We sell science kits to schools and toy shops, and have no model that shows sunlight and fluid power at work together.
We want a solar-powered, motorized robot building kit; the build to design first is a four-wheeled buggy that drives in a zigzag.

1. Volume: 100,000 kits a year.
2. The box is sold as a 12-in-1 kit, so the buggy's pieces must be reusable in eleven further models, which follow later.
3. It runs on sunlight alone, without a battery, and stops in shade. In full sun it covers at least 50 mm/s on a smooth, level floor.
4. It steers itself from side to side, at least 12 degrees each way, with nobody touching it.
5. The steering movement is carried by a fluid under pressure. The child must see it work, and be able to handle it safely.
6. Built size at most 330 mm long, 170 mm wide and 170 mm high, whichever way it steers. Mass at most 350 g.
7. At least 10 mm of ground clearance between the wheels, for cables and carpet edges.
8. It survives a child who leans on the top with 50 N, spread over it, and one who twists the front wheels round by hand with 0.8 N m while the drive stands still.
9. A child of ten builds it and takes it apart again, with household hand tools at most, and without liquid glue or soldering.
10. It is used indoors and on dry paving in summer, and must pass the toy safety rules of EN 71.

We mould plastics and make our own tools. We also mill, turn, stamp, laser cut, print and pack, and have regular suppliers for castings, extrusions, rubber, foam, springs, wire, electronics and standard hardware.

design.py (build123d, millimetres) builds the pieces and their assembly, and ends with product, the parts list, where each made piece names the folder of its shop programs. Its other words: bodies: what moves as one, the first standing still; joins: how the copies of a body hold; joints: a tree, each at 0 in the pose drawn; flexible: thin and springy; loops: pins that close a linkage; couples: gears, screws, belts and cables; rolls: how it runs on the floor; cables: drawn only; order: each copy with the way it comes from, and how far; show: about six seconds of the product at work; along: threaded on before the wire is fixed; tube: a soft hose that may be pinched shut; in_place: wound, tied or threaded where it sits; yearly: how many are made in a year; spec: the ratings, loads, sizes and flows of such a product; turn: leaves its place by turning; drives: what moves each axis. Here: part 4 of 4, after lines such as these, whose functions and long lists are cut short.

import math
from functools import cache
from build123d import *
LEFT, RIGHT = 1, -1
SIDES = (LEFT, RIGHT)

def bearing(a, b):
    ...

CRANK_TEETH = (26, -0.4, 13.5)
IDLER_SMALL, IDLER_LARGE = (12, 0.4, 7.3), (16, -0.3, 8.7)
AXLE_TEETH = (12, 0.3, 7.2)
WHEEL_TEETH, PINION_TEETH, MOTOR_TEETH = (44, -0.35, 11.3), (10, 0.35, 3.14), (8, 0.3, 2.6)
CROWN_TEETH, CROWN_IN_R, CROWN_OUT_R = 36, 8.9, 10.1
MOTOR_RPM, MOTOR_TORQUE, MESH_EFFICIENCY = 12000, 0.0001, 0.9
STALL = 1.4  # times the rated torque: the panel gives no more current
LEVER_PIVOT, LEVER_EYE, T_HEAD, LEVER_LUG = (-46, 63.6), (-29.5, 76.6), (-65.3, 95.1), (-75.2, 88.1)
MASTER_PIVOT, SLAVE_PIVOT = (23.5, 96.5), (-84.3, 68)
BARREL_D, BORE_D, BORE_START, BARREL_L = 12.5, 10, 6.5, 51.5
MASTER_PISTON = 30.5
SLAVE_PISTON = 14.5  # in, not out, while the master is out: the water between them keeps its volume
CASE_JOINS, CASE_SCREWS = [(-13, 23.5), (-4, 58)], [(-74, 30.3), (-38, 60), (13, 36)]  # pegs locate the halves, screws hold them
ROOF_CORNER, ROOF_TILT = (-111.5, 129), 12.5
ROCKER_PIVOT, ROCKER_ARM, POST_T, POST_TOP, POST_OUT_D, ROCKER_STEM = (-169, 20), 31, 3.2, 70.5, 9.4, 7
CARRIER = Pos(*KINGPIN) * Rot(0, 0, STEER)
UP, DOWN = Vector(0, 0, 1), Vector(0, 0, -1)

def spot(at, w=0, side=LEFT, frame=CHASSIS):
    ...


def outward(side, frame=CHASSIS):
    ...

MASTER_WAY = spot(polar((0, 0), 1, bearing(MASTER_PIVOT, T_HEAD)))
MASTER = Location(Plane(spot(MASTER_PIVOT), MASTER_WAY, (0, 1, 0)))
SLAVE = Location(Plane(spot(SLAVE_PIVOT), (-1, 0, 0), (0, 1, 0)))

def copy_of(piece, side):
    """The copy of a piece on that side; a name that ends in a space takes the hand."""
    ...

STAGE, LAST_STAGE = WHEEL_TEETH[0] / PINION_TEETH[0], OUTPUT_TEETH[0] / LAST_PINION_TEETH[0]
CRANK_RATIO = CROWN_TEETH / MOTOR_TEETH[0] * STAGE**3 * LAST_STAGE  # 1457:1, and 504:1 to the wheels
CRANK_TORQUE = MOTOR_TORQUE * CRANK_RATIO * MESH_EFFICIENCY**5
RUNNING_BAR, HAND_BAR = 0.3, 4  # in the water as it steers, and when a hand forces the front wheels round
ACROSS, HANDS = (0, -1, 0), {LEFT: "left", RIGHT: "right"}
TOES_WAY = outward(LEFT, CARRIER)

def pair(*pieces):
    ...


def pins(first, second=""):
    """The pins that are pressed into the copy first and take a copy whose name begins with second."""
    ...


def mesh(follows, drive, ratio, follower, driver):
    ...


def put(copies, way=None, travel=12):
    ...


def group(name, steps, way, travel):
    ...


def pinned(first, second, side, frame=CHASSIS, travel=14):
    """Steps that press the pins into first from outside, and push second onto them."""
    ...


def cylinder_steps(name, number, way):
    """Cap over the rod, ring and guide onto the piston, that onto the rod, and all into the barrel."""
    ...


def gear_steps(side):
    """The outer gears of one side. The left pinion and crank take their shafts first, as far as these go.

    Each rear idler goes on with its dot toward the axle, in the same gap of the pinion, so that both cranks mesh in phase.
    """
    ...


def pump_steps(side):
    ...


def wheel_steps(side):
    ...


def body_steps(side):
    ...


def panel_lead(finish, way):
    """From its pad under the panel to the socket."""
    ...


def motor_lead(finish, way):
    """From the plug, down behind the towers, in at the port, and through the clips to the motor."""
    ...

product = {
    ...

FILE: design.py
    "couples": [
        mesh("gear 3", "crank", -LAST_STAGE, "Long gear-1", "Output gear-1"),
        mesh("gear 2", "gear 3", -STAGE, "Compound gear-2", "Long gear-1"),
        mesh("gear 1", "gear 2", -STAGE, "Compound gear-1", "Compound gear-2"),
        mesh("crown", "gear 1", -STAGE, "Crown gear-1", "Compound gear-1"),
        mesh("motor", "crown", CROWN_TEETH / MOTOR_TEETH[0], "Motor pinion-1", "Crown gear-1"),
        *[mesh(f"{end.lower()} idler {HANDS[side]}", "crank", -CRANK_TEETH[0] / IDLER_SMALL[0], copy_of(f"{end} idler", side), copy_of("Crank gear", side))
          for end in ("Front", "Rear") for side in SIDES],
        mesh("rear axle", "rear idler left", -IDLER_LARGE[0] / AXLE_TEETH[0], "Axle pinion-1", "Rear idler-1"),  # the right pair meshes too
        {"follows": "slave piston", "drive": "master piston", "ratio": 1, "between": ["Piston-2", "Piston-1"]},  # equal bores, joined by the water in the hose
    ],
    "drives": [{"joint": "crank", "by": ["Motor can-1", "Motor shaft-1"], "rated": round(CRANK_TORQUE, 3), "peak": round(STALL * CRANK_TORQUE, 3),
                "speed": round(6 * MOTOR_RPM / CRANK_RATIO)}],
    "rolls": {"along": [-1, 0, 0], "driven_by": "rear axle",
              "wheels": [["rear axle", "Wheel-1"], ["rear axle", "Wheel-2"], ["front wheel left", "Wheel-3"], ["front wheel right", "Wheel-4"]]},
    # The one rail: the solar panel gives 1.5 V and 0.2 A at most, by a red and a black lead to the socket in the tray (2 A), and from the plug to the motor (0.15 A).
    # The kit has no driver, switch, brake or sensor: shade stops it, and so does pulling the plug.
    "cables": [lead(finish, way) for lead in (panel_lead, motor_lead) for finish, way in (("red plastic", 1), ("black plastic", -1))],
    "order": [
        put("Casing left-1"), *gear_steps(LEFT),
        put(["Short shaft-1", "Long shaft-1", "Long shaft-2", "Long shaft-3"], outward(RIGHT), 40),
        put("Crown gear-1", outward(RIGHT), 25),
        # The motor comes with its leads and plug; the leads are pushed into the clips.
        *group("motor unit", [put(["Motor can-1", "Motor shaft-1"]), put("Motor pinion-1", (1, 0, 0), 6)], outward(RIGHT), 20),
        *[put(gear, outward(RIGHT), 30) for gear in ("Compound gear-1", "Compound gear-2", "Long gear-1")],
        put("Output gear-1", outward(RIGHT), 50),
        *group("right half", [put("Casing right-1"), put("Motor pad-1", outward(LEFT))], outward(RIGHT), 50),
        put([f"Casing screw-{k + 1}" for k in range(len(CASE_SCREWS))], outward(RIGHT), 30),
        *gear_steps(RIGHT), *pump_steps(LEFT), *pump_steps(RIGHT),
        {"group": "master cylinder", "steps": cylinder_steps("Master", 1, MASTER_WAY)},
        {**put("@master cylinder", UP), "turn": {"at": spot(T_HEAD), "axis": ACROSS, "angle": 90 - bearing(T_HEAD, MASTER_PIVOT)}},
        *[put(copy_of("Trunnion pin", side), outward(side), 20) for side in SIDES],
        put("Rail right-1", outward(RIGHT), 16), put("Steering head-1", ACROSS, 45), put("Rail left-1", ACROSS, 16),
        put("Rocker post-1", UP), *pinned("Rail ", "Bracket ", RIGHT),
        {"group": "slave cylinder", "steps": [*cylinder_steps("Slave", 2, Vector(-1, 0, 0)), *[put(pins("Barrel-2", copy_of("Bracket ", side)), outward(side)) for side in SIDES]]},
        {**put("@slave cylinder", ACROSS, 50), "turn": {"at": spot(SLAVE_PIVOT), "axis": ACROSS, "angle": -3}},
        *pinned("Rail ", "Bracket ", LEFT),
        # Both cylinders go in full of water, the master out and the slave in. The hose is filled, pushed on the slave,
        # bled by a push on the slave's rod until no air comes, and pushed on the master.
        {"put": ["Hose-1"], "in_place": "threaded"},
        {"group": "rocker unit", "steps": [put("Rocker-1"), put(pins("Rocker-1"), DOWN), put("Drag link-1", DOWN)]},
        {**put("@rocker unit", UP, 25), "turn": {"at": (*ROCKER_PIVOT, POST_TOP), "axis": UP, "angle": -45}},
        put("Clevis pin-1", UP, 14),
        *group("front carrier", [
            put("Axle beam-1"), put("Knuckle right-1", -TOES_WAY), *pinned("Knuckle ", "Upright ", RIGHT, CARRIER),
            *group("nose right", [put("Nose plate right-1"), put(pins("Nose plate right-1", "Upright"), -TOES_WAY), put(pins("Nose plate right-1", "Nose"), TOES_WAY)], TOES_WAY, 60),
            *group("nose left", [put("Nose plate left-1"), put(pins("Nose plate left-1", "Upright"), TOES_WAY), put(pins("Nose plate left-1", "Claw"), -TOES_WAY),
                                 put("Claw-1", -TOES_WAY)], TOES_WAY, 35),
            put("Knuckle left-1", TOES_WAY), *pinned("Knuckle ", "Upright ", LEFT, CARRIER),
            put(pair("Steering arm"), UP, 25)], DOWN, 70),
        put(["Kingpin-1", "Link pin-1"], DOWN, 22), put("Ball block-1", DOWN, 30),
        *body_steps(LEFT), *body_steps(RIGHT),
        *group("solar module", [put("Tray-1"), put(pair("Foam strip"), UP.rotate(Axis.Y, -ROOF_TILT)),
                                *[put(copy, UP.rotate(Axis.Y, -ROOF_TILT)) for copy in ("Solar panel-1", "Panel socket-1", "Frame-1")]], UP.rotate(Axis.Y, -ROOF_TILT), 20),
        put("Motor plug-1", Vector(1, 0, 0).rotate(Axis.Y, -ROOF_TILT)),
        *[put(copy_of(piece, side), outward(side)) for piece in ("Rear hub", "Wheel") for side in SIDES],
        *wheel_steps(LEFT), *wheel_steps(RIGHT),
    ],
    "show": [{"move": {"crank": 360}, "seconds": 7.3, "steady": True}],
    "spec": {
        "size": [292, 150, 151],
        "volts": 1.5, "watts": 0.3,
        "grams": 295,
        "loads": [*[{"in": barrel_copy, "bar": HAND_BAR} for barrel_copy in ("Barrel-1", "Barrel-2")],
                  {"on": "Frame-1", "newtons": 50, "way": DOWN}],  # a child leans on the roof
        # One closed circuit, from the face of the master's piston through the hose to the slave's.
        "flows": [{"of": "water", "bar": RUNNING_BAR, "in": (MASTER * Pos((BORE_START + MASTER_PISTON) / 2)).position,
                   "out": (SLAVE * Pos((BORE_START + SLAVE_PISTON) / 2)).position, "bore": 1.5}],
    },
}
